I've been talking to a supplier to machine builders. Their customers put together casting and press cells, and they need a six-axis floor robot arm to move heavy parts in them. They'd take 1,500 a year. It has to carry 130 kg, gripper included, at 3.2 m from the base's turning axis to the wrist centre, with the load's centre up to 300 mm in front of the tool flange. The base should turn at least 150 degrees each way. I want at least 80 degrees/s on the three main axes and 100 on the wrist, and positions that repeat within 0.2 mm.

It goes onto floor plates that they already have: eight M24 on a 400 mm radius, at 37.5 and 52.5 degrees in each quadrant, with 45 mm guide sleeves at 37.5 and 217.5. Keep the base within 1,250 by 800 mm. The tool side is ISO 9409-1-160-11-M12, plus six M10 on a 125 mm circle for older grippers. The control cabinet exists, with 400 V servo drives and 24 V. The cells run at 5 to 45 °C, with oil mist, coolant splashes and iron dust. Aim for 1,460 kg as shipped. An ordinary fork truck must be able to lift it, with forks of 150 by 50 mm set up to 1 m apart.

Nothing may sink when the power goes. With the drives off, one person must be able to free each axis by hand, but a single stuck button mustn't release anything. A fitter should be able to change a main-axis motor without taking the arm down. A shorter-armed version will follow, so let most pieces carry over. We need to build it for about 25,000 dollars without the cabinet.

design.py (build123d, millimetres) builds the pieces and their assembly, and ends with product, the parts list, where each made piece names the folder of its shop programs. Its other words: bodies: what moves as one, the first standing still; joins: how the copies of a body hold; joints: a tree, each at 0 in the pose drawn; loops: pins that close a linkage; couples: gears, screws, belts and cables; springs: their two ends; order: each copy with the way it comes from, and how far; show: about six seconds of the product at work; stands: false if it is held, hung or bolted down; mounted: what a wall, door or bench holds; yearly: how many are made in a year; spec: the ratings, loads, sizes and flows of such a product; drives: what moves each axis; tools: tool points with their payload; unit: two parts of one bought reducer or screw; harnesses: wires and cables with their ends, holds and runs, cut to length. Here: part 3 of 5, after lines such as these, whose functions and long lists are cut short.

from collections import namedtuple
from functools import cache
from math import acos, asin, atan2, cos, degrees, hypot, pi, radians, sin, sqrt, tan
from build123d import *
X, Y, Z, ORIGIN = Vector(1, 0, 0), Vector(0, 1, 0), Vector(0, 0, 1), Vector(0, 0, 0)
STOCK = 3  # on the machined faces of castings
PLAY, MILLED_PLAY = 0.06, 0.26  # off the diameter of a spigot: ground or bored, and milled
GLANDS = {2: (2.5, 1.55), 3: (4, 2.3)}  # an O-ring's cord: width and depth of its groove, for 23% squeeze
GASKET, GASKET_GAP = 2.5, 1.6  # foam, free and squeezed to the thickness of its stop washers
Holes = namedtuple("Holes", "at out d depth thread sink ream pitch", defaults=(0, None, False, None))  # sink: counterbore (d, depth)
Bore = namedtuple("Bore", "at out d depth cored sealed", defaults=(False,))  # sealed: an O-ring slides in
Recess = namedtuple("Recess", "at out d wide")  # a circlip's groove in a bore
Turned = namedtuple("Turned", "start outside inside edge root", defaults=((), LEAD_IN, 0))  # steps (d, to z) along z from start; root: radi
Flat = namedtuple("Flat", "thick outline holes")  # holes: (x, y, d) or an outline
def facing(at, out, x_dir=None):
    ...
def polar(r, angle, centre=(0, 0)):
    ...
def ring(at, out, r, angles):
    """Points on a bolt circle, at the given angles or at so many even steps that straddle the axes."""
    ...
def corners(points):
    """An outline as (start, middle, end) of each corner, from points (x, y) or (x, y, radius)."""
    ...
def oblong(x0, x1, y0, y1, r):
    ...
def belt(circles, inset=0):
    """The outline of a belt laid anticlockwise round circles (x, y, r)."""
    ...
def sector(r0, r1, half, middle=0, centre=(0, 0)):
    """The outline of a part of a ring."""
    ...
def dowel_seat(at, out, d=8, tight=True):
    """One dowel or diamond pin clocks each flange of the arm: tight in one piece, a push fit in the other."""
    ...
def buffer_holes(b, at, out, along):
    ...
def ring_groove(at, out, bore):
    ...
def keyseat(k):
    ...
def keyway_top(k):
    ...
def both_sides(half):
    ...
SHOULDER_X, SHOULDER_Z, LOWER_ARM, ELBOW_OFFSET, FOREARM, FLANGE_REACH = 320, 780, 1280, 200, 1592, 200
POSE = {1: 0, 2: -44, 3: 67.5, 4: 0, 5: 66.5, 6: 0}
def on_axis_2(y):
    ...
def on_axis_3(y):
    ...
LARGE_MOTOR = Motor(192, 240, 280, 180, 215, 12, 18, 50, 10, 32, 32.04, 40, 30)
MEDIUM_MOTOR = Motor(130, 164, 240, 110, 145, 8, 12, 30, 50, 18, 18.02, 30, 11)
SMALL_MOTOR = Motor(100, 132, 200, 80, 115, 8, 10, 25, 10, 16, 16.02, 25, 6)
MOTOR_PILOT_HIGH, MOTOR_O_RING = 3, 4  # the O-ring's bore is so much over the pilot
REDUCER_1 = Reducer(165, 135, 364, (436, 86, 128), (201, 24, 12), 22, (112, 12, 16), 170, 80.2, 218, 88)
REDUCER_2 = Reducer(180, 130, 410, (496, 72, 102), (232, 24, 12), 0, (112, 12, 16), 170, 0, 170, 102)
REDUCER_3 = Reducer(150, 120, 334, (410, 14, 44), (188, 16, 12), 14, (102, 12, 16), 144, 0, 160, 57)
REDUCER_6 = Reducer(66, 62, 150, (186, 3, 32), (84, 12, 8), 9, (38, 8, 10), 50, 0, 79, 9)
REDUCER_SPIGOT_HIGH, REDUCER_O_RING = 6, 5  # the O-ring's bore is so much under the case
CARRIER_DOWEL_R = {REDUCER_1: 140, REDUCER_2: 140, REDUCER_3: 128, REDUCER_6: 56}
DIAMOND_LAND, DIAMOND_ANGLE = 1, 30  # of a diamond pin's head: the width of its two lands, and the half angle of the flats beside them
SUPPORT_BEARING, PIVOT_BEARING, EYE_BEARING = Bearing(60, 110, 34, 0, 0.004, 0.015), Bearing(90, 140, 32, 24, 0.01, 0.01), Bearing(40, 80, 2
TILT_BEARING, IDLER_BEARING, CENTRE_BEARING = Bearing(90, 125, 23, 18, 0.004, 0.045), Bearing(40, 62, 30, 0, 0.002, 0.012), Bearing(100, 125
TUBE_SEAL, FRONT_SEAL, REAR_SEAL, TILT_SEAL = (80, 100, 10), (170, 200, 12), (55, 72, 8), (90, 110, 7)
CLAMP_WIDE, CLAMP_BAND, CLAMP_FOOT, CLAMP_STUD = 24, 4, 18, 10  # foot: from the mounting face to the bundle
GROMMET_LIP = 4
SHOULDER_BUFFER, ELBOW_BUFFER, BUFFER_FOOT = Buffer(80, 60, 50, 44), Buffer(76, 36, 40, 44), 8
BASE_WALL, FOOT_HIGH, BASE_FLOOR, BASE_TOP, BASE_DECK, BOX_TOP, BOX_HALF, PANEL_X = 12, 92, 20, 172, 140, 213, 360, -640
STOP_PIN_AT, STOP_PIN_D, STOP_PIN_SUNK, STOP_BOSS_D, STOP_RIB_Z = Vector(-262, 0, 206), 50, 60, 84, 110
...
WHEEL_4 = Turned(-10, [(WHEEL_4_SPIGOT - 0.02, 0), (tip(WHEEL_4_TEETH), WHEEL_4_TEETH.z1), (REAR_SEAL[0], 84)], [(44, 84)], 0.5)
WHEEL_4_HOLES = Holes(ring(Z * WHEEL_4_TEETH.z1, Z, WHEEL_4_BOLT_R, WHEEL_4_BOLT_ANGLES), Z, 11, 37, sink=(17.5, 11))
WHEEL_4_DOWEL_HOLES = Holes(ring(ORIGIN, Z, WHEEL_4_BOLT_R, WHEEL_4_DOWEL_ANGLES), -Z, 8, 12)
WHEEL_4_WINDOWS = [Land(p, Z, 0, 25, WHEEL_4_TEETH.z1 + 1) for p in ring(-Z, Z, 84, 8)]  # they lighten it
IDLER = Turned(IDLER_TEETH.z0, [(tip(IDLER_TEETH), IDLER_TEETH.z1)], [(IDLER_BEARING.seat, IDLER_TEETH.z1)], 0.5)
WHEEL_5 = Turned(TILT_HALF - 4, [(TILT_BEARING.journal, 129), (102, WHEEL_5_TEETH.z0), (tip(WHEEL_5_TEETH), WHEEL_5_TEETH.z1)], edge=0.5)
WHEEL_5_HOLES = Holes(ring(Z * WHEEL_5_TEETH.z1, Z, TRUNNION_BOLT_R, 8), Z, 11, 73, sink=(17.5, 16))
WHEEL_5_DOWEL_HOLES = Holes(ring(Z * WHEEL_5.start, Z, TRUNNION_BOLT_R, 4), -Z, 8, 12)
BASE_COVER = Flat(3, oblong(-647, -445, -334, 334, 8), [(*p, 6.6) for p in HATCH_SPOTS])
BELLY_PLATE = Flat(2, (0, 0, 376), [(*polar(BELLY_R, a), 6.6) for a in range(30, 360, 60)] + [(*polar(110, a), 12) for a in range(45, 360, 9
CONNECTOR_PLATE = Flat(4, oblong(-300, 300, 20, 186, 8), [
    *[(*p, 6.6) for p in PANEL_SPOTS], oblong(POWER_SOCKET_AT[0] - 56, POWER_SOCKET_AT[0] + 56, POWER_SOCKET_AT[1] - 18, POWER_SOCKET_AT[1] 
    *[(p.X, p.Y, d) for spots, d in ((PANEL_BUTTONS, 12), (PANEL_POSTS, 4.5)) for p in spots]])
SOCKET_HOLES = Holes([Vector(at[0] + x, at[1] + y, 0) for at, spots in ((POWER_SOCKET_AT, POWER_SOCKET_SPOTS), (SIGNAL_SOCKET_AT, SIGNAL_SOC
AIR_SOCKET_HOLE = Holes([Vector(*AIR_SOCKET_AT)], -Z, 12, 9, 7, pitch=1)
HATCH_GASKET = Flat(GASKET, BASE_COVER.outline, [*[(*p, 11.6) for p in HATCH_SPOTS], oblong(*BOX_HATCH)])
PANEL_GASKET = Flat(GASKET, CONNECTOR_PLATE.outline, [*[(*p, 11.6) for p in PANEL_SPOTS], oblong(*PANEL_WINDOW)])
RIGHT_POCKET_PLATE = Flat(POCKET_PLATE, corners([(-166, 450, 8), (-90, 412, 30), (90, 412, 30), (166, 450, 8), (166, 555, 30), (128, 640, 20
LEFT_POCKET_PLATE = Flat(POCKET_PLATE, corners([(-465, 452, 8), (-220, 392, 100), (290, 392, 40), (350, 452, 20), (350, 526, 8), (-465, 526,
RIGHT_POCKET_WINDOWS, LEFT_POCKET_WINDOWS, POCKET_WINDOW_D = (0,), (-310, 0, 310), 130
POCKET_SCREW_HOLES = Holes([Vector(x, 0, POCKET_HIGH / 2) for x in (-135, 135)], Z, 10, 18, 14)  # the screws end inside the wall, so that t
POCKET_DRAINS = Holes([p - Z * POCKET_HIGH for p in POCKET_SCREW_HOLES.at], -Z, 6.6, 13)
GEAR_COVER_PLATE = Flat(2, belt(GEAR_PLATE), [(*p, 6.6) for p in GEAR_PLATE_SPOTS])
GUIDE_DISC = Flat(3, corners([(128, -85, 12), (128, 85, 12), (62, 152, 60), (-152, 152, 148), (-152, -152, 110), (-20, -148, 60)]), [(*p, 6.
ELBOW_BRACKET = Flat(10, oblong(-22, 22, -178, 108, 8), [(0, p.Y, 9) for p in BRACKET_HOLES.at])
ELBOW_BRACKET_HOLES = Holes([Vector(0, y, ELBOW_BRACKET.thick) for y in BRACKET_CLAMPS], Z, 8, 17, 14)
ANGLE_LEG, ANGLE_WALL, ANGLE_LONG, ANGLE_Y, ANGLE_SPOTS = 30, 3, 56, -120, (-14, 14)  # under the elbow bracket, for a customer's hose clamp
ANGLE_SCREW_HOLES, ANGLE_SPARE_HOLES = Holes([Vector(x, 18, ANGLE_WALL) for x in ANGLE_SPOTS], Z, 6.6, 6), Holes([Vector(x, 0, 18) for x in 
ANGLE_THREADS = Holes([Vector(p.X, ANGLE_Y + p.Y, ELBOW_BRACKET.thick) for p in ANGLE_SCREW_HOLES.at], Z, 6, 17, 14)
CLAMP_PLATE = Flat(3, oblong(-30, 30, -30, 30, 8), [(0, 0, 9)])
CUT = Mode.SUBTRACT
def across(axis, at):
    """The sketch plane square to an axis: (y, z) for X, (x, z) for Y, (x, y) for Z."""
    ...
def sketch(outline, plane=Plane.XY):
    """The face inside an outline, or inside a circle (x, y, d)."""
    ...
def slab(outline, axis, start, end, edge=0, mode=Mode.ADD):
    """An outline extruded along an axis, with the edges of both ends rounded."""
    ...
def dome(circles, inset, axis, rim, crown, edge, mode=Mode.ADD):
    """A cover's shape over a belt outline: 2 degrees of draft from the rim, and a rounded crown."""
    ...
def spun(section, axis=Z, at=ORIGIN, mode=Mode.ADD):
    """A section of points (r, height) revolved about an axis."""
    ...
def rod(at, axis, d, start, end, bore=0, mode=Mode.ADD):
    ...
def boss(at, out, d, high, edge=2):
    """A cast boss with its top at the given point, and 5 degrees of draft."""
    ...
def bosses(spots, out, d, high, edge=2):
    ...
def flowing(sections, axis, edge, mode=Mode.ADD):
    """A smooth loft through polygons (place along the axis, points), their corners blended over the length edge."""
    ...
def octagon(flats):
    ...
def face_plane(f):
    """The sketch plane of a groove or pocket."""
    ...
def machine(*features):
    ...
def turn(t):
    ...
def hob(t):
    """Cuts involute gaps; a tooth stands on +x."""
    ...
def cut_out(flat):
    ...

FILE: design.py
@cache
def arm_housing_casting():
    with BuildPart() as barrel_room:
        spun(BARREL_ROOM, X)
        spun(DRUM_SEAT_WALL, Y, on_axis_3(0), CUT)
        slab(oblong(-150, 150, -160, -80, 20), Y, -150, 150, mode=CUT)
    with BuildPart() as housing:
        spun(BARREL, X)
        slab(corners([(-140, -130), (140, -130), (110, BARREL_BELLY, 20), (-110, BARREL_BELLY, 20)]), Y, -50, 130, mode=CUT)  # room for motor 3
        spun(DRUM, Y, on_axis_3(0))
        slab(corners(DRUM_HORN), Y, -148, -104, edge=5)
        dome(GEAR_CASE, 0, X, CASE_JOINT - STOCK, CASE_FRONT, 14)
        boss((MOTOR_4_X + STOCK, *MOTOR_4_AT), X, 166, 17)
        boss((CASE_FRONT + 8, *LAYSHAFT_AT), X, 76, 12)
        for r0, r1, start in ((170, 230, DRUM_FACE + 1), (209, ELBOW_LUG_R, ELBOW_FACE + 4)):
            slab(sector(r0, r1, ELBOW_LUG_HALF, ELBOW_LUG_ANGLE, (0, -ELBOW_OFFSET)), Y, start, -118, edge=5)
        slab(oblong(*BARREL_RIB), Y, -127, -105, edge=4)
        slab(oblong(*BARREL_PAD), Z, 100, 123, edge=3)
        extrude(sketch(oblong(126, 183, -15, 15, 8), facing(SIDE_PAD_WAY * SIDE_PAD_R, SIDE_PAD_WAY)), 20, dir=-SIDE_PAD_WAY)
        bosses([(*p, LOAD_PAD_Z) for p in LOAD_PADS], Z, 36, 36, 4)
        slab(oblong(BRACKET_X - 24, BRACKET_X + 24, -52, 52, 8), Z, 92, BRACKET_Z)
        bosses(HOUSING_PLUGS.at, Y, 30, 12)
        add(barrel_room.part, mode=CUT)
        spun(DRUM_ROOM, Y, on_axis_3(0), CUT)
        slab(belt(GEAR_CASE, GEAR_CASE_RIM), X, CASE_JOINT - 10, CASE_FLOOR, mode=CUT)
        slab((*MOTOR_4_AT, 104), X, CASE_FLOOR - 1, MOTOR_4_X + 10, mode=CUT)
    return housing.part


def make_arm_housing():
    with BuildPart() as housing:
        add(arm_housing_casting())
        machine(*HOUSING_RIGHT_CUTS, *HOUSING_LEFT_CUTS, *HOUSING_FRONT_CUTS, *HOUSING_REAR_CUTS, HOUSING_BACK)
        machine(HOUSING_CASE_HOLES, HOUSING_MOTOR_3_HOLES, HOUSING_MOTOR_4_HOLES, HOUSING_COVER_HOLES, HOUSING_DOWEL_HOLES, *HOUSING_JIG_HOLES)
    return housing.part


@cache
def gear_cover_casting():
    with BuildPart() as cover:
        dome(GEAR_CASE, 0, X, CASE_JOINT + STOCK, COVER_BACK, 16)
        dome(GEAR_CASE, GEAR_CASE_RIM, X, CASE_JOINT + STOCK + 1, COVER_BACK + 10, 6, CUT)
        boss(X * COVER_BOSS, X, 92, 18)
        boss((COVER_BOSS, *LAYSHAFT_AT), X, 74, 18)
        for p in (*GEAR_PLATE_HOLES.at, REAR_CLAMP_AT):  # keep the tapped holes out of the oil
            boss(p + X * 22, X, 20, 14)
        spun([(0, COVER_BACK), (30, COVER_BACK), (31, COVER_BOSS), (0, COVER_BOSS)], X, mode=CUT)
    return cover.part


def make_gear_cover():
    with BuildPart() as cover:
        add(gear_cover_casting())
        machine(*GEAR_COVER_CUTS, GEAR_COVER_HOLES, GEAR_COVER_DOWEL_HOLES, GEAR_COVER_PLUGS, GEAR_PLATE_HOLES, REAR_CLAMP_HOLE)
    return cover.part


def tube_flange(back, end):
    spun([(0, back - STOCK), (TUBE_FLANGE_R, back - STOCK), (TUBE_FLANGE_R, end + STOCK), (83, end + STOCK), (83, end + 6 + STOCK), (0, end + 6 + STOCK)], X)


@cache
def forearm_casting():
    with BuildPart() as arm:
        flowing([(x, octagon(flats)) for x, flats, _ in FOREARM_ROWS], X, [row[2] for row in FOREARM_ROWS])
        spun(FOREARM_STUB, X)
        tube_flange(TUBE_FLANGE, TUBE_END)
        spun(FOREARM_ROOM, X, mode=CUT)
        slab(belt(FOREARM_SLOT), Y, -120, -50, mode=CUT)
        slab(oblong(FOREARM_CLAMP_AT.X - 32, FOREARM_CLAMP_AT.X + 32, -32, 32, 8), Y, FOREARM_CLAMP_AT.Y, -80)
        rod(FOREARM_CLAMP_AT, Y, 26, 2, FOREARM_CLAMP_GRIP)
    return arm.part


def make_forearm():
    with BuildPart() as arm:
        add(forearm_casting())
        machine(*FOREARM_REAR_CUTS, FOREARM_GROOVE, *flange_cuts(TUBE_END), flange_back(TUBE_FLANGE), flange_holes(TUBE_FLANGE, TUBE_END), FOREARM_STUB_HOLES, FOREARM_CLAMP_HOLE)
        machine(flange_dowel(TUBE_END, X), FOREARM_DOWEL_HOLES, FOREARM_ZERO_SEAT)
    return arm.part


@cache
def extender_casting():
    with BuildPart() as tube:
        slab(corners([(*p, 30) for p in octagon(TUBE_FLATS)]), X, TUBE_END + 10, EXTENDER_FLANGE + 5)
        spun([(0, TUBE_END - STOCK), (COLLAR_R, TUBE_END - STOCK), (COLLAR_R, 696, 10), (90, 704, 12), (78, 728), (0, 728)], X)
        tube_flange(EXTENDER_FLANGE, EXTENDER_END)
        spun(EXTENDER_ROOM, X, mode=CUT)
    return tube.part


def make_extender():
    with BuildPart() as tube:
        add(extender_casting())
        machine(*EXTENDER_REAR_CUTS, *flange_cuts(EXTENDER_END), EXTENDER_BACK, flange_holes(EXTENDER_FLANGE, EXTENDER_END), EXTENDER_REAR_HOLES)
        machine(flange_dowel(TUBE_END, -X), flange_dowel(EXTENDER_END, X))
    return tube.part


@cache
def wrist_housing_casting():
    with BuildPart() as wrist:
        spun(WRIST_NECK, X)
        dome(GEAR_SIDE, 0, Y, -WRIST_JOINT - STOCK, -55, 30)
        dome(CABLE_SIDE, 0, Y, WRIST_JOINT + STOCK, 60, 20)
        boss((NECK_BOSS_X, -116, 0), -Y, 116, 30, 6)
        slab(corners(FORK_GAP), Y, -FORK_HALF, FORK_HALF, mode=CUT)
        spun(WRIST_NECK_ROOM, X, mode=CUT)
        boss(IDLER_SEAT.at + Y * (IDLER_SEAT.depth + 11), Y, 68, 45, 10)
        slab(belt(GEAR_SIDE, WRIST_RIM), Y, -WRIST_JOINT - 10, -WRIST_FLOOR, mode=CUT)
        slab(belt(CABLE_SIDE, WRIST_RIM), Y, WRIST_FLOOR, WRIST_JOINT + 10, mode=CUT)
        for x, z, d in ((IDLER_X, 0, 54), (HYPOID_X, -64, 48), (HYPOID_X, 64, 48)):
            slab((x, z, d), Y, -WRIST_FLOOR - STOCK, -WRIST_FLOOR)
        for ledge in BRIDGE_LEDGES:
            slab(oblong(*ledge), Y, -WRIST_JOINT - STOCK, -WRIST_FLOOR)
        slab(belt([(-130, 0, 34), (WRIST_WINDOW_X, 0, 34)]), Y, CHANNEL_FLOOR, WRIST_JOINT, mode=CUT)  # cable channel
        slab((WRIST_WINDOW_X, 0, 98), Y, 50, WRIST_JOINT, mode=CUT)
        for more, start in ((-STOCK, -WRIST_JOINT), (1, HYPOID_COLLAR_HIGH - WRIST_FLOOR)):
            slab([[p + X * HYPOID_X for p in corner] for corner in collar(more)], Y, start, HYPOID_HALF + STOCK, mode=CUT)
        rod(IDLER_SEAT.at, Y, IDLER_SEAT.cored, -2 * STOCK, IDLER_SEAT.depth + 2, mode=CUT)
        rod(ORIGIN, Y, 104, -WRIST_JOINT, WRIST_JOINT, mode=CUT)
    return wrist.part


def make_wrist_housing():
    with BuildPart() as wrist:
        add(wrist_housing_casting())
        machine(*WRIST_REAR_CUTS, *WRIST_GEAR_CUTS, *WRIST_CABLE_CUTS, WRIST_REAR_HOLES, *WRIST_GEAR_HOLES, *WRIST_CABLE_HOLES, WRIST_ZERO_SEAT, PRY_HOLE)
    return wrist.part

@cache
def gear_bridge_casting():
    with BuildPart() as bridge:
        slab(corners(BRIDGE_PLAN), Z, BRIDGE_WEB, BRIDGE_TOP + STOCK)
        for spots, d in ((BRIDGE_SPOTS, 26), (BRIDGE_DOWELS, 20)):
            for p in spots:
                boss((*p, WRIST_JOINT - STOCK), -Z, d, BRIDGE_WEB - WRIST_JOINT + STOCK)
        for bore in (BRIDGE_PIN_BORE, BRIDGE_BEARING_SEAT):
            boss(bore.at - Z * STOCK, -Z, 68, 2 * STOCK)
            rod(bore.at, Z, bore.cored, -STOCK, 30, mode=CUT)
    return bridge.part


def make_gear_bridge():
    with BuildPart() as bridge:
        add(gear_bridge_casting())
        machine(BRIDGE_TOP_FACE, BRIDGE_THROAT, BRIDGE_HOLES, *BRIDGE_CUTS, BRIDGE_LOCK)
    return bridge.part


@cache
def wrist_cover_casting():
    with BuildPart() as cover:
        dome(GEAR_SIDE, 0, Y, STOCK - WRIST_JOINT, -WRIST_CROWN, 18)
        dome(GEAR_SIDE, WRIST_COVER_RIM.wide, Y, STOCK + 1 - WRIST_JOINT, 7 - WRIST_CROWN, 3, CUT)
        for p in WRIST_PLUGS.at:
            boss(p + Y * 18, Y, 38, 13)
        spun([(0, -1), (MEDALLION_R + 3, -1), (MEDALLION_R, 2, 2), (0, 2)], Y, -Y * WRIST_CROWN, CUT)
    return cover.part


def make_wrist_cover():
    with BuildPart() as cover:
        add(wrist_cover_casting())
        machine(WRIST_COVER_RIM, WRIST_COVER_GROOVE, WHEEL_5_ROOM, *BRIDGE_ROOMS, WRIST_COVER_HOLES, WRIST_PLUGS)
    return cover.part


@cache
def cable_cover_casting():
    with BuildPart() as cover:
        dome(CABLE_SIDE, 0, Y, WRIST_JOINT - STOCK, CABLE_CROWN, 16)
        dome(CABLE_SIDE, CABLE_COVER_RIM.wide, Y, WRIST_JOINT - STOCK - 1, CABLE_CROWN - 7, 4, CUT)
    return cover.part


def make_cable_cover():
    with BuildPart() as cover:
        add(cable_cover_casting())
        machine(CABLE_COVER_RIM, CABLE_COVER_GROOVE, CABLE_COVER_HOLES)
    return cover.part


@cache
def tilt_housing_casting():
    with BuildPart() as housing:
        spun(TILT_BODY, X)
        for side in (-1, 1):
            boss(Y * side * (TILT_HALF + STOCK), Y * side, 108, 55)
        spun(TILT_ROOM, X, mode=CUT)
        rod(ORIGIN, Y, 44, -82, 110, mode=CUT)
    return housing.part


def make_tilt_housing():
    with BuildPart() as housing:
        add(tilt_housing_casting())
        machine(*TILT_FRONT_CUTS, *TILT_REAR_CUTS, *TILT_SIDE_CUTS[-1], *TILT_SIDE_CUTS[1], *TILT_SIDE_HOLES.values(), *TILT_GROOVES.values(), TILT_DOWEL_HOLES, TILT_FRONT_HOLES, TILT_REAR_HOLES, *TILT_ZERO_SEATS)
    return housing.part


@cache
def tilt_cap_casting():
    with BuildPart() as cap:
        spun(TILT_CAP_SECTION, X)
    return cap.part


def make_tilt_cap():
    with BuildPart() as cap:
        add(tilt_cap_casting())
        machine(TILT_CAP_FACE, TILT_CAP_GROOVE, TILT_CAP_HOLES)
    return cap.part


# ======== Turned pieces and gears ========
def make_cable_tube():
    with BuildPart() as tube:
        turn(CABLE_TUBE)
        machine(CABLE_TUBE_HOLES)
    return tube.part


def make_stop_pin():
    with BuildPart() as pin:
        turn(STOP_PIN)
    return pin.part


def make_support_shaft():
    with BuildPart() as shaft:
        turn(SUPPORT_SHAFT)
        machine(SUPPORT_SHAFT_HOLE)
    return shaft.part


def make_support_cap():
    with BuildPart() as cap:
        turn(SUPPORT_CAP)
    return cap.part


def make_rod_pin():
    with BuildPart() as pin:
        turn(ROD_PIN)
        machine(ROD_PIN_HOLES, *ROD_PIN_THREADS)
    return pin.part


def make_pin_sleeve():
    with BuildPart() as sleeve:
        turn(PIN_SLEEVE)
        machine(PIN_SLEEVE_HOLE)
    return sleeve.part


def make_pivot_shaft():
    with BuildPart() as shaft:
        turn(PIVOT_SHAFT)
        machine(PIVOT_SHAFT_HOLES, PIVOT_END_HOLES)
    return shaft.part


def make_pivot_retainer():
    with BuildPart() as disc:
        turn(PIVOT_RETAINER)
        machine(RETAINER_HOLES)
    return disc.part


def make_pivot_cap():
    with BuildPart() as cap:
        turn(PIVOT_CAP)
    return cap.part


def make_piston():
    with BuildPart() as piston:
        turn(PISTON)
        rod(ORIGIN, Z, CAN_BORE, *PISTON_GROOVE[1:], PISTON_GROOVE[0], CUT)
    return piston.part


def make_rod_bush():
    with BuildPart() as bush:
        turn(ROD_BUSH)
    return bush.part


def make_spindle():
    with BuildPart() as spindle:
        turn(SPINDLE)
        machine(*SPINDLE_HOLES, *SPINDLE_DOWEL_HOLES)
    return spindle.part


def make_cable_liner():
    with BuildPart() as liner:
        turn(CABLE_LINER)
    return liner.part


def make_trunnion():
    with BuildPart() as trunnion:
        turn(TRUNNION)
        machine(TRUNNION_HOLES, TRUNNION_CLAMP_HOLE)
    return trunnion.part


def make_idler_pin():
    with BuildPart() as pin:
        turn(IDLER_PIN)
        rod(Y * IDLER_THROW, Z, IDLER_BEARING.od, WRIST_FLOOR, BRIDGE_UNDER, IDLER_BEARING.journal, CUT)
        machine(*IDLER_PIN_HOLES)
    return pin.part


def make_tool_flange():
    with BuildPart() as flange:
        turn(TOOL_FLANGE)
        machine(*TOOL_FLANGE_HOLES, TOOL_FLANGE_DOWEL, *TOOL_FLANGE_ZERO_SEATS)
    return flange.part


def make_pinion_1():
    with BuildPart() as pinion:
        turn(PINION_1)
        hob(PINION_1_TEETH)
    return pinion.part


def make_pinion_4():
    with BuildPart() as pinion:
        turn(PINION_4)
        hob(PINION_4_TEETH)
    return pinion.part


def make_layshaft():
    with BuildPart() as shaft:
        turn(LAYSHAFT)
        hob(SPLINE)
    return shaft.part


def spline_broach(minor=SPLINE_MINOR):
    with BuildPart() as broach:
        rod(ORIGIN, Z, SPLINE_MAJOR, SPLINE.z0, SPLINE.z1)
        hob(SPLINE)
        rod(ORIGIN, Z, minor, SPLINE.z0, SPLINE.z1)
    return broach.part


def make_lay_wheel():
    with BuildPart() as wheel:
        turn(LAY_WHEEL)
        add(spline_broach(), mode=CUT)
        hob(LAY_WHEEL_TEETH)
    return wheel.part


def make_wheel_4():
    with BuildPart() as wheel:
        turn(WHEEL_4)
        machine(WHEEL_4_HOLES, WHEEL_4_DOWEL_HOLES, *WHEEL_4_WINDOWS)
        hob(WHEEL_4_TEETH)
    return wheel.part


def make_pinion_5():
    with BuildPart() as pinion:
        turn(PINION_5)
        machine(keyseat(PINION_KEY))
        hob(PINION_5_TEETH)
    return pinion.part


def make_idler():
    with BuildPart() as idler:
        turn(IDLER)
        hob(IDLER_TEETH)
    return idler.part


def make_wheel_5():
    with BuildPart() as wheel:
        turn(WHEEL_5)
        machine(WHEEL_5_HOLES, WHEEL_5_DOWEL_HOLES)
        hob(WHEEL_5_TEETH)
    return wheel.part


# ======== Flat pieces ========
def make_base_cover():
    with BuildPart() as plate:
        cut_out(BASE_COVER)
    return plate.part


def make_belly_plate():
    with BuildPart() as plate:
        cut_out(BELLY_PLATE)
    return plate.part


def make_connector_plate():
    with BuildPart() as plate:
        cut_out(CONNECTOR_PLATE)
        machine(SOCKET_HOLES, AIR_SOCKET_HOLE)
    return plate.part


def make_hatch_gasket():
    with BuildPart() as gasket:
        cut_out(HATCH_GASKET)
    return gasket.part


def make_panel_gasket():
    with BuildPart() as gasket:
        cut_out(PANEL_GASKET)
    return gasket.part


def make_right_pocket_plate():
    with BuildPart() as plate:
        cut_out(RIGHT_POCKET_PLATE)
    return plate.part


def make_left_pocket_plate():
    with BuildPart() as plate:
        cut_out(LEFT_POCKET_PLATE)
    return plate.part


def make_gear_cover_plate():
    with BuildPart() as plate:
        cut_out(GEAR_COVER_PLATE)
    return plate.part


def make_guide_disc():
    with BuildPart() as plate:
        cut_out(GUIDE_DISC)
    return plate.part


def make_elbow_bracket():
    with BuildPart() as plate:
        cut_out(ELBOW_BRACKET)
        machine(ELBOW_BRACKET_HOLES, ANGLE_THREADS)
    return plate.part


def make_clamp_plate():
    with BuildPart() as plate:
        cut_out(CLAMP_PLATE)
    return plate.part


def bare_board(size, spots):
    with BuildPart() as board:
        cut_out(Flat(1.6, corners([(x * size[0] / 2, y * size[1] / 2) for x, y in ((-1, -1), (1, -1), (1, 1), (-1, 1))]), [(*p, 4.3) for p in spots]))
    return board.part


def make_measurement_board():
    return bare_board(SMB_SIZE, SMB_SPOTS)


def make_brake_board():
    return bare_board(BRAKE_BOARD_SIZE, BRAKE_BOARD_SPOTS)


# ======== Sawn, milled and coiled pieces ========
def fork_pocket(long, windows, wall, corner):
    with BuildPart() as pocket:
        with BuildSketch(Plane.YZ):
            RectangleRounded(POCKET_WIDE, POCKET_HIGH, corner)
            RectangleRounded(POCKET_WIDE - 2 * wall, POCKET_HIGH - 2 * wall, corner - wall, mode=CUT)
        extrude(amount=long / 2, both=True)
        for x in windows:
            slab((x, 0, POCKET_WINDOW_D), Z, 0, POCKET_HIGH, mode=CUT)
        machine(POCKET_SCREW_HOLES, POCKET_DRAINS)
    return pocket.part


def make_right_pocket():
    return fork_pocket(RIGHT_POCKET_LONG, RIGHT_POCKET_WINDOWS, *RIGHT_POCKET_TUBE)


def make_left_pocket():
    return fork_pocket(LEFT_POCKET_LONG, LEFT_POCKET_WINDOWS, *LEFT_POCKET_TUBE)


def make_bracket_angle():
    with BuildPart() as angle:
        slab(corners([(0, 0), (ANGLE_LEG, 0), (ANGLE_LEG, ANGLE_WALL), (ANGLE_WALL, ANGLE_WALL), (ANGLE_WALL, ANGLE_LEG), (0, ANGLE_LEG)]), X, -ANGLE_LONG / 2, ANGLE_LONG / 2)
        machine(ANGLE_SCREW_HOLES, ANGLE_SPARE_HOLES)
    return angle.part


def make_piston_rod():
    with BuildPart() as bar:
        rod(ORIGIN, Z, ROD_D, 0, ROD_LONG)
        machine(*ROD_HOLES)
    return bar.part


EYE_OUTLINE = corners(both_sides([(-EYE_SHANK, -22, 3), (-24, -EYE_R, 45), (EYE_R, -EYE_R, EYE_R - 6)]))
# The bearing's outer ring lies between a shoulder and a circlip DIN 472.
EYE_BORES = [Bore(Z * EYE_WIDE / 2, Z, EYE_BEARING.seat, (EYE_WIDE + EYE_BEARING.wide) / 2, 0), Bore(-Z * EYE_BEARING.wide / 2, Z, 72, (EYE_WIDE - EYE_BEARING.wide) / 2 + 1, 0)]
EYE_RECESS, EYE_CIRCLIP_THICK = Recess(Z * EYE_BEARING.wide / 2, Z, 83.5, 2.65), 2.5


def make_rod_eye():
    with BuildPart() as eye:
        slab(EYE_OUTLINE, Z, -EYE_WIDE / 2, EYE_WIDE / 2)
        machine(*EYE_BORES, EYE_RECESS, EYE_HOLE, EYE_GREASE_HOLE)
    return eye.part


def coil_spring(s):
    with BuildPart() as spring:
        rod(ORIGIN, Z, s.od, 0, SPRING_SEAT - PISTON_X, s.od - 2 * s.wire)
    return spring.part


def make_balancer_spring():
    return coil_spring(OUTER_SPRING)


def make_inner_spring():
    return coil_spring(INNER_SPRING)


# ======== Bought: servo motors. The flange's face is z = 0, the sockets look along +x. ========
def motor_back(m):
    return -0.72 * m.long


def motor_groove(m):
    return ring_groove(ORIGIN, Z, m.pilot + MOTOR_O_RING)


def motor_sockets(m):
    """The mouths of the power and the resolver socket."""
    if m is SMALL_MOTOR:
        return [Vector(m.side / 2 + 4, y, REDUCER_6.motor - OUTPUT_6_X) for y in (-8, 9)]
    return [Vector(0.44 * m.side + 14, y, -0.87 * m.long) for y in ((-24, 22) if m is LARGE_MOTOR else (-17, 19))]


def make_motor_housing(m):
    with BuildPart() as housing:
        slab(oblong(-m.side / 2, m.side / 2, -m.side / 2, m.side / 2, 2), Z, -m.flange, 0)
        rod(ORIGIN, Z, m.corner, -m.flange, 0, mode=Mode.INTERSECT)
        slab(corners([(*p, 10) for p in octagon(m.side - 1)]), Z, motor_back(m), -m.flange)
        rod(ORIGIN, Z, m.pilot - PLAY, 0, MOTOR_PILOT_HIGH)
        if m is SMALL_MOTOR:
            mouth = motor_sockets(m)[0]
            slab(oblong(-16, 16, mouth.Z - 12, mouth.Z + 12, 2), X, m.side / 2 - 2, mouth.X)
        rod(ORIGIN, Z, 0.88 * m.side, motor_back(m) + 16, -m.flange - 8, mode=CUT)
        rod(ORIGIN, Z, 1.8 * m.shaft, motor_back(m) + 4, 4 - m.flange, mode=CUT)
        rod(ORIGIN, Z, m.shaft + 0.6, -m.long, m.nose, mode=CUT)
        machine(Holes(ring(ORIGIN, Z, m.circle / 2, 4), Z, 1.125 * m.screw, m.flange), motor_groove(m))
    return housing.part


def plain_ring(d, start, end, bore):
    with BuildPart() as piece:
        rod(ORIGIN, Z, d, start, end, bore)
    return piece.part


def make_motor_stator(m):
    return plain_ring(0.88 * m.side, motor_back(m) + 20, -m.flange - 12, 0.56 * m.side)


def make_motor_bearing(m):
    return plain_ring(1.8 * m.shaft, 0, 12, m.shaft + 0.06)


def make_motor_brake(m):
    return plain_ring(0.72 * m.side, -0.86 * m.long, motor_back(m), m.shaft + 0.6)


def make_motor_resolver(m):
    return plain_ring(m.shaft + 26, -0.94 * m.long, -0.86 * m.long, m.shaft + 0.6)


def make_motor_rotor(m):
    with BuildPart() as rotor:
        rod(ORIGIN, Z, m.shaft, -0.95 * m.long, m.nose)
        rod(ORIGIN, Z, m.shaft + 8, motor_back(m) + 16.1, -m.flange - 8.1)
        rod(ORIGIN, Z, 0.56 * m.side - 2, motor_back(m) + 30, -m.flange - 22)
        rod(ORIGIN, Z, m.bore, m.nose - m.grip, m.nose, mode=CUT)
    return rotor.part


def make_motor_cap(m):
    with BuildPart() as cap:
        spun([(0, motor_back(m)), (0.44 * m.side, motor_back(m)), (0.44 * m.side, -m.long, 6), (0, -m.long)])
        if m is not SMALL_MOTOR:
            for mouth, d in zip(motor_sockets(m), (40 if m is LARGE_MOTOR else 23, 12)):
                rod(mouth, X, d, -28, 0)
        rod(ORIGIN, Z, 0.88 * m.side - 8, 4 - m.long, motor_back(m), mode=CUT)
    return cap.part


# ======== Bought: two-stage cycloidal reducers. The output face is z = 0. ========
CRANKS, POSTS = (0, 120, 240), (60, 180, 300)
MAIN_BEARINGS, DISCS = (0.28, 0.78), (0.45, 0.6)  # depths, as shares of the carrier's length


def sun_d(g):
    return g.hollow + 30 if g.hollow else 0.44 * g.r

def make_reducer_case(g):
    with BuildPart() as case:
        rod(ORIGIN, Z, g.case - PLAY, -g.long - 5 if g is not REDUCER_6 else -g.motor, -min(6, g.flange[1]))
        rod(ORIGIN, Z, g.flange[0], -g.flange[2], -g.flange[1])
        rod(Z * (1 - g.long), Z, g.case, -GLANDS[3][0] / 2, GLANDS[3][0] / 2, g.case - 2 * GLANDS[3][1], CUT)
        rod(ORIGIN, Z, 2 * g.r + 1, -g.long - (5 if g is not REDUCER_6 else 0), 0, mode=CUT)
        for depth in MAIN_BEARINGS:
            rod(ORIGIN, Z, 2.14 * g.r, -depth * g.long, (0.12 - depth) * g.long, mode=CUT)
        rod(ORIGIN, Z, 2.1 * g.r, -0.14 * g.long, -0.07 * g.long, mode=CUT)
        with Locations((0, 0, -0.46 * g.long)), PolarLocations(g.r + 1, 40):  # ring pins
            Cylinder(0.03 * g.r, 0.28 * g.long)
        spots = ring(-Z * g.flange[1], Z, *g.rim[:2])
        machine(Holes(spots, Z, 1.125 * g.rim[2], g.flange[2] - g.flange[1], sink=(1.5 * g.rim[2] + 2, g.sunk) if g.sunk else None))
        if g.hollow:  # a bead round the seal, and counterbores that open outward
            spun([(g.case / 2 - 2, -6), (g.case / 2 + 6, -6, 2), (g.case / 2 + 6, -36, 5), (g.case / 2 - 2, -39)])
            with Locations((0, 0, -g.flange[1] - g.sunk / 2)), PolarLocations(g.rim[0] + 14, g.rim[1], 180 / g.rim[1]):
                Box(20, 16, g.sunk, mode=CUT)
        if g is REDUCER_6:  # a closed gearhead, with the motor's seat
            rod(ORIGIN, Z, SMALL_MOTOR.pilot, -g.motor, -g.long, mode=CUT)
            machine(Holes(ring(-Z * g.motor, Z, SMALL_MOTOR.circle / 2, 4), -Z, SMALL_MOTOR.screw, g.motor - g.long))
    return case.part


def make_reducer_carrier(g):
    with BuildPart() as carrier:
        rod(ORIGIN, Z, 2 * g.r, -0.3 * g.long, 0)
        rod(ORIGIN, Z, g.spigot - PLAY, 0, REDUCER_SPIGOT_HIGH)
        for p in ring(ORIGIN, Z, 0.6 * g.r, POSTS):
            rod(p, Z, 0.36 * g.r, -0.62 * g.long, -0.3 * g.long)
        rod(ORIGIN, Z, 2 * g.r, -0.84 * g.long, -0.62 * g.long)
        machine(Holes(ring(-Z * 0.84 * g.long, Z, 0.6 * g.r, CRANKS), -Z, 0.2 * g.r, 0.56 * g.long), Holes(ring(ORIGIN, Z, *g.face[:2]), Z, g.face[2], 0.25 * g.long))
        machine(dowel_seat(X * CARRIER_DOWEL_R[g], Z, 6 if g is REDUCER_6 else 8, tight=False))
        if g.hollow:
            rod(ORIGIN, Z, g.hollow, -g.long, REDUCER_SPIGOT_HIGH, mode=CUT)
            rod(Z * REDUCER_SPIGOT_HIGH, Z, TUBE_SEAL[0] + 2 * GLANDS[2][1], -GLANDS[2][0], 0, mode=CUT)
            machine(Holes([p + Z * 2 * REDUCER_SPIGOT_HIGH for p in CABLE_TUBE_HOLES.at], Z, 6, 14))
            rod(-Y * DRAIN_R, Z, DRAIN_D, -0.3 * g.long, 0, mode=CUT)  # the oil's way out, with a cross hole from just above the seal
            rod(-Z * (0.14 * g.long + 3), -Y, 6, DRAIN_R, g.r + 1, mode=CUT)
    return carrier.part


def make_reducer_disc(g):
    with BuildPart() as disc:
        holes = [(*polar(0.6 * g.r, a), d * g.r) for angles, d in ((CRANKS, 0.3), (POSTS, 0.4)) for a in angles]
        cut_out(Flat(0.13 * g.long, (0, 0, 1.94 * g.r), [*holes, (0, 0, max(g.hollow + 6, 0.4 * g.r))]))
    return disc.part


def make_reducer_crank(g):
    with BuildPart() as crank:
        rod(ORIGIN, Z, 0.2 * g.r, -0.9 * g.long, -0.28 * g.long)
        rod(ORIGIN, Z, 0.3 * g.r, -0.61 * g.long, -0.31 * g.long)
        rod(ORIGIN, Z, 1.2 * g.r - sun_d(g) - 0.4, -0.98 * g.long, -0.86 * g.long)  # planet gear
    return crank.part


def make_reducer_bearing(g):
    return plain_ring(2.14 * g.r, 0, 0.12 * g.long, 2 * g.r + 0.1)


def make_reducer_seal(g):
    return plain_ring(2.1 * g.r, -0.14 * g.long, -0.07 * g.long, 2 * g.r)


def make_reducer_input(g):
    m = SMALL_MOTOR if g is REDUCER_6 else LARGE_MOTOR
    with BuildPart() as gear:
        if g.hollow:  # the centre gear
            rod(ORIGIN, Z, tip(GEAR_1), GEAR_1.z0, GEAR_1.z1, g.hollow + 2)
            rod(ORIGIN, Z, sun_d(g), GEAR_1.z1, -0.841 * g.long, g.hollow + 2)
            rod(ORIGIN, Z, CENTRE_BEARING.d + 7, BASE_TOP - COLUMN_CEILING, GEAR_1.z0, g.hollow + 2)
            rod(ORIGIN, Z, CENTRE_BEARING.journal, BASE_TOP - COLUMN_CEILING - CENTRE_BEARING.wide, GEAR_1.z0, g.hollow + 2)
            hob(GEAR_1)
        else:
            rod(ORIGIN, Z, sun_d(g), m.nose - g.motor, -0.85 * g.long)
            rod(ORIGIN, Z, m.shank, m.nose - g.motor - m.grip + 2, m.nose - g.motor)
    return gear.part


# ======== Bought: the hypoid gearbox of axis 5. The motor lies along -x, the output along -y. ========
HYPOID_CORD_Y = HYPOID_COLLAR_HIGH / 2 - WRIST_FLOOR


def make_hypoid_case():
    with BuildPart() as case:
        slab(oblong(-HYPOID_HALF, HYPOID_HALF, -HYPOID_HALF, HYPOID_HALF, 8), Y, HYPOID_COLLAR_HIGH - WRIST_FLOOR, HYPOID_HALF)
        rod(ORIGIN, Y, 2 * HYPOID_COLLAR - 5, HYPOID_COLLAR_HIGH - WRIST_FLOOR, -HYPOID_HALF - 4)
        slab(collar(-GLANDS[3][1] + 0.1), Y, -WRIST_FLOOR, HYPOID_COLLAR_HIGH - WRIST_FLOOR)
        for side in (-1, 1):
            slab(collar(), Y, HYPOID_CORD_Y + side * GLANDS[3][0] / 2, HYPOID_CORD_Y + side * HYPOID_COLLAR_HIGH / 2)
        for z0, z1 in ((-82, -36), (36, 82)):
            slab(oblong(-23, 23, z0, z1, 11), Y, -WRIST_FLOOR - 10, -WRIST_FLOOR)
        for d, start, end in ((60.1, -WRIST_FLOOR, 0), (94, -100, -60), (90, -27, 15), (30.1, 0, 40.1)):
            rod(ORIGIN, Y, d, start, end, mode=CUT)
        rod(ORIGIN, X, SMALL_MOTOR.pilot, -HYPOID_HALF, 3.5 - HYPOID_HALF, mode=CUT)
        rod(ORIGIN, X, 28, -HYPOID_HALF, -30, mode=CUT)
        machine(Holes(ring(-X * HYPOID_HALF, X, SMALL_MOTOR.circle / 2, 4), -X, SMALL_MOTOR.screw, 18))
        for spots, d in ((HYPOID_SPOTS, 11), (HYPOID_DOWELS, 8.03)):
            machine(Holes([Vector(x, -WRIST_FLOOR, z) for x, z in spots], Y, d, 10))
    return case.part


def make_hypoid_wheel():
    with BuildPart() as wheel:
        for d, start, end in ((60, -129, -20), (92, -99, -61), (88, -26.9, -13), (30, -20, 40)):
            rod(ORIGIN, Y, d, start, end)
        rod(ORIGIN, Y, PINION_KEY.shaft, -129, -78, mode=CUT)
        slab(oblong(0, keyway_top(PINION_KEY), -PINION_KEY.wide / 2, PINION_KEY.wide / 2, 0.2), Y, -129, -78, mode=CUT)
    return wheel.part


def make_hypoid_pinion():
    with BuildPart() as pinion:
        rod(ORIGIN, X, 25, SMALL_MOTOR.nose - HYPOID_HALF, -24)
        rod(ORIGIN, X, SMALL_MOTOR.shank, SMALL_MOTOR.nose - HYPOID_HALF - SMALL_MOTOR.grip + 2, -30)
    return pinion.part


# ======== Bought: standard parts ========
def bearing_section(b, shares):
    return [(b.d / 2 + share * (b.od - b.d) / 2, z) for share, z in shares]


def make_outer_ring(b):
    """A taper roller bearing's outer ring has its back on z = 0."""
    race = [(1, b.cup), (0.88, b.cup), (0.66, 0)] if b.cup else [(1, b.wide), (0.68, b.wide), (0.68, b.wide - 2.9), (0.78, b.wide - 2.9), (0.78, 2.9), (0.68, 2.9), (0.68, 0)]
    with BuildPart() as outer:
        spun(bearing_section(b, [(1, 0), *race]))
    return outer.part


def make_inner_ring(b):
    """The inner ring, with its rollers as one band."""
    race = [(0, 1), (0.656 + 0.22 / b.cup, 1), (0.876, b.cup), (0.4, b.cup + 1), (0.4, b.wide)] if b.cup else [(0, 0), (0.3, 0), (0.3, 3), (0.776, 3), (0.776, b.wide - 3), (0.3, b.wide - 3), (0.3, b.wide)]
    with BuildPart() as inner:
        spun([*bearing_section(b, race), (b.d / 2, b.wide, max(1.5, b.d / 40))])
    return inner.part


def make_shaft_seal(d, od, wide):
    r, outer = d / 2, od / 2
    with BuildPart() as seal:
        spun([(r + 1.5, 0), (outer, 0), (outer, wide), (outer - 2.5, wide), (outer - 2.5, 2), (r + 3, 2), (r + 3, wide - 0.5), (r + 1.5, wide - 0.5), (r, 0.7 * wide)])
    return seal.part


def make_wiper(d, od, wide):
    r, outer = d / 2, od / 2
    with BuildPart() as wiper:
        spun([(r + 1, 0), (outer, 0), (outer, wide - 2), (r + 2, wide - 2), (r + 0.8, wide), (r, wide)])
    return wiper.part


def make_o_ring(bore, cord):
    with BuildPart() as seal:
        Torus((bore + cord) / 2, cord / 2)
    return seal.part


def make_cord(path, cord):
    """An O-ring as it lies in a groove that is not round."""
    line = sketch(path).wire()
    with BuildPart() as seal:
        sweep(sketch((0, 0, cord), Plane(line @ 0, Z, line % 0)), line)
    return seal.part


def make_hardened_dowel(d, long):  # ISO 8734, at the middle of m6
    with BuildPart() as pin:
        turn(Turned(0, [(d + 0.01, long)], edge=0.5))
    return pin.part


def make_diamond_pin(d, long):  # shank and head at the middle of m6 and f7; the lands lie on y
    with BuildPart() as pin:
        turn(Turned(0, [(d + 0.01, long / 2), (d - 0.02, long)], edge=0.5))
        with BuildSketch(Plane.XY.offset(long / 2)):
            Circle(d)
            waist = DIAMOND_LAND / 2 + d / 2 * tan(radians(DIAMOND_ANGLE))
            Polygon(*[(side * x, side * y) for side in (1, -1) for x, y in ((waist, 0), (DIAMOND_LAND / 2, d / 2), (-DIAMOND_LAND / 2, d / 2))], mode=CUT)
        extrude(amount=long / 2, mode=CUT)
    return pin.part


def make_key(k):  # DIN 6885 A
    with BuildPart() as key:
        with BuildSketch():
            SlotOverall(k.long, k.wide)
        extrude(amount=k.high)
        chamfer(key.edges().filter_by(Plane.XY), 0.3)
    return key.part


def hex_socket(flats, top, deep):
    with BuildSketch(Plane.XY.offset(top)) as hexagon:
        RegularPolygon(flats / 2, 6, major_radius=False)
    extrude(hexagon.sketch, -deep, mode=CUT)


@cache
def make_cap_screw(d, long):  # ISO 4762
    head, key = {4: (7, 3), 5: (8.5, 4), 6: (10, 5), 8: (13, 6), 10: (16, 8), 12: (18, 10), 16: (24, 14), 20: (30, 17)}[d]
    with BuildPart() as screw:
        spun([(0, -long), (d / 2, -long), (d / 2, 0), (head / 2, 0), (head / 2, 0.9 * d), (head / 2 - 0.1 * d, d), (0, d)])
        hex_socket(key, d, 0.55 * d)
    return screw.part


def make_button_screw():  # ISO 7380 M10 x 12
    with BuildPart() as screw:
        spun([(0, -12), (5, -12), (5, 0), (8.75, 0), (8.75, 0.8), (7.2, 4, 6), (3.6, 5.5), (0, 5.5)])
        hex_socket(6, 5.5, 3.2)
    return screw.part


def make_set_screw(d, long):  # ISO 4029
    with BuildPart() as screw:
        spun([(0, -long), (d / 3, -long), (d / 2, d / 6 - long), (d / 2, 0), (0, 0)])
        hex_socket(d / 2, 0, 0.6 * d)
    return screw.part


def make_circlip(d, thick):  # DIN 472, as it lies in its groove
    with BuildPart() as clip:
        rod(ORIGIN, Z, d, 0, thick)
        rod(X * 1.5, Z, d - 11, 0, thick, mode=CUT)
        for p in ring(ORIGIN, Z, d / 2 - 6, (-16, 16)):
            rod(p, Z, 8, 0, thick)
            rod(p, Z, 3, 0, thick, mode=CUT)
        slab(sector(d / 4, d, 12), Z, 0, thick, mode=CUT)
    return clip.part


def make_oil_plug():  # DIN 906 M16 x 1.5; its thread tapers 1:16
    with BuildPart() as plug:
        spun([(0, -10), (7, -10), (8, -9), (8, -1), (7, 0), (0, 0)])
        hex_socket(8, 0, 5)
    return plug.part


def make_collar_plug():  # DIN 908 M16 x 1.5
    with BuildPart() as plug:
        spun([(0, -12), (7, -12), (8, -11), (8, 0), (10.5, 0), (10.5, 3, 0.5), (0, 3)])
        hex_socket(8, 3, 7)
    return plug.part


def make_grease_nipple():  # DIN 71412 A M6
    with BuildPart() as nipple:
        spun([(0, -5), (3, -5), (3, 4), (2.2, 6), (3.25, 8), (2, 10.5), (0, 10.5)])
        with BuildSketch():
            RegularPolygon(3.5, 6, major_radius=False)
        extrude(amount=3)
    return nipple.part


def make_buffer(b):
    with BuildPart() as buffer:
        slab(oblong(-b.long / 2, b.long / 2, -b.wide / 2, b.wide / 2, 5), Z, 0, b.high)
        fillet(buffer.faces().sort_by(Axis.Z)[-1].edges(), 3)
        machine(Holes(buffer_holes(b, Z * b.high, Z, X).at, Z, 9, b.high, sink=(14, b.high - BUFFER_FOOT)))
    return buffer.part


def make_stop_sleeve():
    (_, foot), (neck, top) = STOP_PIN.outside
    with BuildPart() as sleeve:
        turn(Turned(foot, [(STOP_PIN_D, top)], [(neck - 1, top)], 2))
    return sleeve.part


def make_grommet(hole, wall, bundle):
    """A split grommet, its groove from z = 0; the ways of the single cables are drawn as one."""
    r, lip = hole / 2, GROMMET_LIP
    with BuildPart() as grommet:
        spun([(bundle / 2, -lip), (r + lip, -lip), (r + lip, 0), (r, 0), (r, wall), (r + lip / 2, wall), (r - 1, wall + lip), (bundle / 2, wall + lip)])
    return grommet.part


def make_lid_plug():
    r, grip = LID_PLUG_D / 2, LID_HUB + 0.4
    with BuildPart() as plug:
        spun([(0, 0), (r - 3, 0), (r - 3, -grip - 5), (r - 1, -grip - 5), (r + 0.7, -grip), (r - 0.1, -grip), (r - 0.1, 0), (46, 0), (44, 3), (0, 4)])
    return plug.part


def make_cable_clamp(d, stud=True, thread=8):
    """A lined clamp on a stud or nut; the bundle runs along x."""
    with BuildPart() as clamp:
        rod(Z * (CLAMP_FOOT + d / 2), X, d + 2 * CLAMP_BAND, -CLAMP_WIDE / 2, CLAMP_WIDE / 2)
        rod(ORIGIN, Z, 2 * thread - 1, 0, CLAMP_FOOT + 2)
        rod(Z * (CLAMP_FOOT + d / 2), X, d, -CLAMP_WIDE, CLAMP_WIDE, mode=CUT)
        if stud:
            rod(ORIGIN, Z, thread, -CLAMP_STUD, 0)
        else:
            rod(ORIGIN, Z, thread, 0, 13, mode=CUT)
    return clamp.part


def make_standoff(d, long, stud):
    with BuildPart() as standoff:
        with BuildSketch():
            RegularPolygon({4: 3.5, 6: 5, 12: 9}[d], 6, major_radius=False)
        extrude(amount=long)
        rod(ORIGIN, Z, d, 0.3 * long if stud else 0, long, mode=CUT)
        if stud:
            rod(ORIGIN, Z, d, -stud, 0)
    return standoff.part


def make_power_socket():
    with BuildPart() as socket:
        cut_out(Flat(4, oblong(-70, 70, -23, 23, 4), [(*p, 4.5) for p in POWER_SOCKET_SPOTS]))
        slab(oblong(-60, 60, -21.5, 21.5, 5), Z, 4, 29)
        slab(oblong(-54, 54, -17, 17, 3), Z, -14, 0)
        slab(oblong(-56, 56, -18, 18, 3), Z, 12, 29, mode=CUT)
    return socket.part


def make_signal_socket():
    with BuildPart() as socket:
        cut_out(Flat(4, oblong(-19, 19, -19, 19, 4), [(*p, 4.5) for p in SIGNAL_SOCKET_SPOTS]))
        rod(ORIGIN, Z, 23, -12, 20)
        rod(ORIGIN, Z, 19, 8, 20, mode=CUT)
    return socket.part


def make_air_fitting():
    with BuildPart() as fitting:
        spun([(3, -14), (6, -14), (6, 0), (9, 0), (9, 18), (3, 18)])
    return fitting.part


def make_battery():
    with BuildPart() as battery:
        cut_out(Flat(3, oblong(-48, 48, -18, 18, 4), [(*p, 4.5) for p in BATTERY_SPOTS]))
        slab(oblong(-34, 34, -17, 17, 4), Z, 3, 37)
    return battery.part


def make_button_boot():
    with BuildPart() as boot:
        spun([(0, -0.3), (2, -0.3), (2, 1.5), (4.5, 1.5), (4.5, -6), (5.8, -6), (6.9, -4), (6.4, -4), (6.4, 0), (8, 0), (8, 3, 2), (0, 3)])
    return boot.part


# ======== Where everything stands, and the order in which it is fitted ========
HOME = Location()
LOWER = Plane(on_axis_2(0), Z.rotate(Axis.Y, POSE[2]), Y).location
UPPER = Pos(on_axis_2(0)) * Rot(0, POSE[2], 0) * Pos(0, 0, LOWER_ARM) * Rot(0, POSE[3], 0) * Pos(0, 0, ELBOW_OFFSET)
WRIST = UPPER * Pos(FOREARM, 0, 0)
TILT = WRIST * Rot(0, POSE[5], 0)
BALANCER = Pos(PIVOT[0], BALANCER_Y, PIVOT[1])
PLACES, BODIES, JOINS, SCREWS, O_RINGS, HOLDS = {}, {"base": []}, [], {}, {}, {}


def seat(frame, at, out, x_dir=None):
    return frame * facing(at, out, x_dir).location


def point(frame, at=ORIGIN):
    return (frame * Pos(Vector(at))).position


def way(frame, direction=Z):
    return point(frame, direction) - frame.position


def fit(name, body, *places):
    """Enters copies of a piece in a body, and gives their names."""
    copies = [f"{name}-{len(PLACES.setdefault(name, [])) + k + 1}" for k in range(len(places))]
    PLACES[name] += places
    BODIES.setdefault(body, []).extend(copies)
    return copies


def put(copies, side=None, travel=0, then=None):
    """then: a second move on the way out."""
    if then is not None:
        return {"put": copies, "path": [side * travel, then]}
    return {"put": copies, "from": side, "travel": travel} if travel else {"put": copies}


def group(name, steps, side, travel):
    return [{"group": name, "steps": steps}, put(["@" + name], side, travel)]


def pressed(name, body, place, into, travel=60, join="press"):
    """It is pushed home from its own +z, or from -z if the travel is negative."""
    copies = fit(name, body, place)
    JOINS.append([copies[0], into, join])
    return put(copies, way(place) * (1 if travel > 0 else -1), abs(travel))


def screwed(name, body, frame, holes, travel=25):
    """Copies that are screwed into each of some holes, down to the face or the counterbore's floor."""
    return put(fit(name, body, *[seat(frame, p - holes.out * (holes.sink[1] if holes.sink else 0), holes.out) for p in holes.at]), way(frame, holes.out), travel)


def screws(d, long, body, frame, spots, out, lift=0, then=None):
    """Grade 12.9; all but the earth screw go in with thread locker."""
    SCREWS[f"Screw M{d}x{long}"] = (d, long)
    return put(fit(f"Screw M{d}x{long}", body, *[seat(frame, Vector(p) + out * lift, out) for p in spots]), way(frame, out), long + 5, then)


def screws_in(d, long, body, frame, holes, lift=0, then=None):
    return screws(d, long, body, frame, holes.at, holes.out, lift - (holes.sink[1] if holes.sink else 0), then)


def o_ring(bore, cord, body, place, travel=30):
    O_RINGS[f"O-ring {bore}x{cord}"] = (bore, cord)
    return put(fit(f"O-ring {bore}x{cord}", body, place), way(place), travel)


def in_groove(frame, groove):
    return frame * Pos(-groove.out * GLANDS[2][1] / 2) * face_plane(groove).location


def face_o_ring(body, frame, groove, travel=30):
    return o_ring(groove.path[2] - 2, 2, body, seat(frame, groove.at - groove.out * GLANDS[2][1] / 2, groove.out), travel)


def dowels(name, body, frame, holes, into):
    return [pressed(name, body, seat(frame, p - holes.out * (holes.depth - 2), holes.out), into, 30) for p in holes.at]


def diamond_pin(body, frame, holes, along, into):
    """It stands in the last of the holes, and only clocks: it is relieved along the line to the spigot or round dowel that locates."""
    return pressed(f"Diamond pin {holes.d}", body, seat(frame, holes.at[-1] - holes.out * (holes.depth - 2), holes.out, along), into, 30)


def locating_pair(body, frame, holes, into):
    """A round dowel and a diamond pin, for two close holes that lie far apart."""
    first, second = holes.at
    return [*dowels(f"Dowel {holes.d}", body, frame, holes._replace(at=[first]), into), diamond_pin(body, frame, holes, (second - first).normalized(), into)]


def buffers(name, body, frame, seats):
    steps = []
    for h in seats:
        place = seat(frame, (h.at[0] + h.at[1]) / 2, h.out, (h.at[1] - h.at[0]).normalized())
        steps += [put(fit(name, body, place), way(place), 20), screws_in(8, 20, body, frame, h, BUFFER_FOOT, way(place) * 30)]
    return steps


def key(name, k, body, place, shaft):
    return pressed(name, body, seat(place, (k.shaft / 2 - k.sunk, 0, k.z), X, Z), shaft, 20)


def flange_screws(long, back, washer=0):
    """Three screws at each corner of a tube's flange, laid in from the side; washer: its thickness."""
    steps = []
    for k in range(0, 12, 3):
        spots, aside = ring(X * back, X, TUBE_BOLT_R, TUBE_BOLT_ANGLES[k:k + 3]), way(UPPER, ring(ORIGIN, X, 80, [TUBE_BOLT_ANGLES[k + 1]])[0])
        if washer:
            steps.append(put(fit("Flange washer", "forearm", *[seat(UPPER, p, -X) for p in spots]), way(UPPER, -X), long, aside))
        steps.append(screws(12, long, "forearm", UPPER, spots, -X, washer, aside))
    return steps


def gasket(name, place, holes, travel):
    """Self-adhesive foam on the base, with a washer in each hole for the screw to clamp through. It is drawn free, in the middle of its gap."""
    JOINS.append([f"{name}-1", "Base-1", "glue"])
    return [put(fit(name, "base", place), holes.out, travel), screwed("Stop washer", "base", HOME, holes, travel)]


def bearing(name, place, outer, inner, travel=60):
    """outer, inner: (body, the copy that the ring is pressed to). It comes from its own +z, or from -z if the travel is negative."""
    rings = fit(name + " outer ring", outer[0], place) + fit(name + " inner ring", inner[0], place)
    JOINS.extend([[rings[0], outer[1], "press"], [rings[1], inner[1], "press"]])
    return put(rings, way(place) * (1 if travel > 0 else -1), abs(travel))


def clamp(hold, d, body, frame, at, out, along, kind="Stud clamp", then=None):
    place = seat(frame, at, out, Vector(along).normalized())
    copies = fit(f"{kind} {d}", body, place)
    HOLDS[hold] = {"by": copies[0], "at": point(place, Z * (CLAMP_FOOT + d / 2)), "along": way(place, X)}
    return put(copies, way(place), 10, then)


def grommet(name, hold, body, place, size, wall, travel):
    HOLDS[hold] = {"by": f"{name}-1", "at": point(place, Z * size[1] / 2), "along": way(place)}
    return pressed(name, body, place, wall, -travel, "snap")


BOX_GROMMET, WRIST_GROMMET = (BULKHEAD_HOLE, BASE_WALL, TRUNK_D), (EXTENDER_HOLE, EXTENDER_WALL[1] - EXTENDER_WALL[0], 17)
MOTOR_NAMES = {LARGE_MOTOR: "Large motor", MEDIUM_MOTOR: "Medium motor", SMALL_MOTOR: "Small motor"}
REDUCER_AT = {1: seat(HOME, Z * BASE_TOP, -Z), 2: seat(HOME, on_axis_2(HUB_FACE), -Y), 3: seat(UPPER, on_axis_3(ELBOW_FACE), -Y), 6: seat(TILT, X * OUTPUT_6_X, X)}
REDUCERS = {1: REDUCER_1, 2: REDUCER_2, 3: REDUCER_3, 6: REDUCER_6}
HYPOID = WRIST * Pos(HYPOID_X, 0, 0)
MOTOR_COVER = seat(HOME, on_axis_2(HUB_FACE + REDUCER_2.flange[2]), Y)
MOTORS = {1: (LARGE_MOTOR, "column", seat(HOME, MOTOR_1_AT, -Z, X.rotate(Axis.Z, MOTOR_1_ANGLE - 90))),
          2: (LARGE_MOTOR, "column", seat(HOME, on_axis_2(HUB_FACE + REDUCER_2.motor), -Y, -X)),
          3: (LARGE_MOTOR, "housing", seat(UPPER, on_axis_3(MOTOR_3_Y), -Y, X)),
          4: (MEDIUM_MOTOR, "housing", seat(UPPER, (MOTOR_4_X, *MOTOR_4_AT), -X, Y.rotate(Axis.X, MOTOR_4_ANGLE - 90))),
          5: (SMALL_MOTOR, "forearm", seat(HYPOID, -X * HYPOID_HALF, X, Y)),
          6: (SMALL_MOTOR, "tilt", seat(TILT, X * (OUTPUT_6_X - REDUCER_6.motor), X, Y))}
MOTOR_PARTS = {}


def motor(axis):
    m, body, place = MOTORS[axis]
    parts = {part: fit(f"{MOTOR_NAMES[m]} {part}", f"rotor {axis}" if part == "rotor" else body, place)[0] for part in ("housing", "stator", "rotor", "brake", "resolver", "cap")}
    MOTOR_PARTS[axis] = parts
    return [*parts.values(), *fit(f"{MOTOR_NAMES[m]} bearing", body, *[place * Pos(0, 0, z) for z in (motor_back(m) + 4, -m.flange - 8)])]


def motor_with_pinion(axis, pinion, pinion_place, travel, long):
    """A motor gets its O-ring and pinion on the bench, and is changed with them by four screws."""
    m, body, place = MOTORS[axis]
    steps = [put(motor(axis)), face_o_ring(body, place, motor_groove(m), m.nose + 10), put(fit(pinion, f"rotor {axis}", pinion_place), way(place), 60)]
    JOINS.append([f"{pinion}-1", MOTOR_PARTS[axis]["rotor"], "press"])  # the shank is chilled in liquid nitrogen and shrunk in, with no force on the motor
    return [*group(f"motor {axis}", steps, way(place, -Z), travel), screws(m.screw, long, body, place, ring(ORIGIN, Z, m.circle / 2, 4), -Z, m.flange)]


def case_o_ring(axis, body):
    g = REDUCERS[axis]
    return o_ring(g.case - REDUCER_O_RING, 3, body, seat(REDUCER_AT[axis], Z * (1 - g.long), -Z), 70)


def reducer(axis, case, carrier, clocked=0):
    """case, carrier: their bodies; clocked: the carrier's angle in its case."""
    g, place, name = REDUCERS[axis], REDUCER_AT[axis], f"Reducer {axis} "
    turned = place * Rot(0, 0, clocked)
    return [*fit(name + "case", case, place), *fit(name + "seal", case, place), *fit(name + "bearing", case, *[place * Pos(0, 0, -depth * g.long) for depth in MAIN_BEARINGS]),
            *fit(name + "carrier", carrier, turned), *fit(name + "disc", carrier, *[turned * Pos(0, 0, -depth * g.long) for depth in DISCS]),
            *fit(name + "crank", carrier, *[turned * Pos(*polar(0.6 * g.r, a)) for a in CRANKS])]


def rim_screws(axis, long, body):
    g = REDUCERS[axis]
    return screws(g.rim[2], long, body, REDUCER_AT[axis], ring(-Z * (g.flange[1] + g.sunk), Z, *g.rim[:2]), Z)


def meshed(place, teeth, mate, mate_teeth):
    """Turns a gear about its z until its teeth fit those of its mate; both z point the same way."""
    toward, back = point(mate.inverse(), place.position), point(place.inverse(), mate.position)
    return place * Rot(0, 0, degrees(atan2(back.Y, back.X)) + (180 + degrees(atan2(toward.Y, toward.X)) * mate_teeth.count) / teeth.count)


WHEEL_4_PLACE = seat(UPPER, X * SPINDLE_REAR, -X)
LAYSHAFT_PLACE = meshed(seat(UPPER, (CASE_FLOOR, *LAYSHAFT_AT), -X), LAYSHAFT_TEETH, WHEEL_4_PLACE, WHEEL_4_TEETH)
LAY_WHEEL_PLACE = LAYSHAFT_PLACE * Pos(0, 0, LAYSHAFT_TEETH.z1)
WHEEL_5_PLACE, TRUNNION_PLACE = seat(TILT, ORIGIN, -Y), seat(TILT, ORIGIN, Y)
IDLER_PLACE = meshed(seat(WRIST, X * IDLER_X, -Y), IDLER_TEETH, WHEEL_5_PLACE, WHEEL_5_TEETH)
PINION_5_PLACE = meshed(seat(HYPOID, ORIGIN, -Y), PINION_5_TEETH, IDLER_PLACE, IDLER_TEETH)
CABLE_TUBE_PLACE, SPINDLE_PLACE, EYE = Pos(0, 0, BASE_TOP - REDUCER_SPIGOT_HIGH), seat(UPPER, ORIGIN, X), BALANCER * Pos(EYE_X, 0, 0)
PANEL = across(X, PANEL_X - GASKET_GAP - CONNECTOR_PLATE.thick).location
BRAKE_BOARD = PANEL * Pos(*BRAKE_BOARD_AT, CONNECTOR_PLATE.thick + 10 + 1.6) * Rot(0, 180, 0)
BRACKET, PIVOT_SHAFT_PLACE = UPPER * Pos(BRACKET_X, 0, BRACKET_Z), seat(BALANCER, -Y * CAN_R, -Y)
ROD_PIN_PLACE, BRIDGE_PLACE = seat(LOWER, (*EAR, PIN_BOSS), Z), seat(WRIST, ORIGIN, -Y)
ANGLE_PLACE = BRACKET * Pos(0, ANGLE_Y) * Rot(0, 180, 0)
SHOULDER_WAY = Vector(-280, 350, 0)  # out of the open side of the lower arm's fork
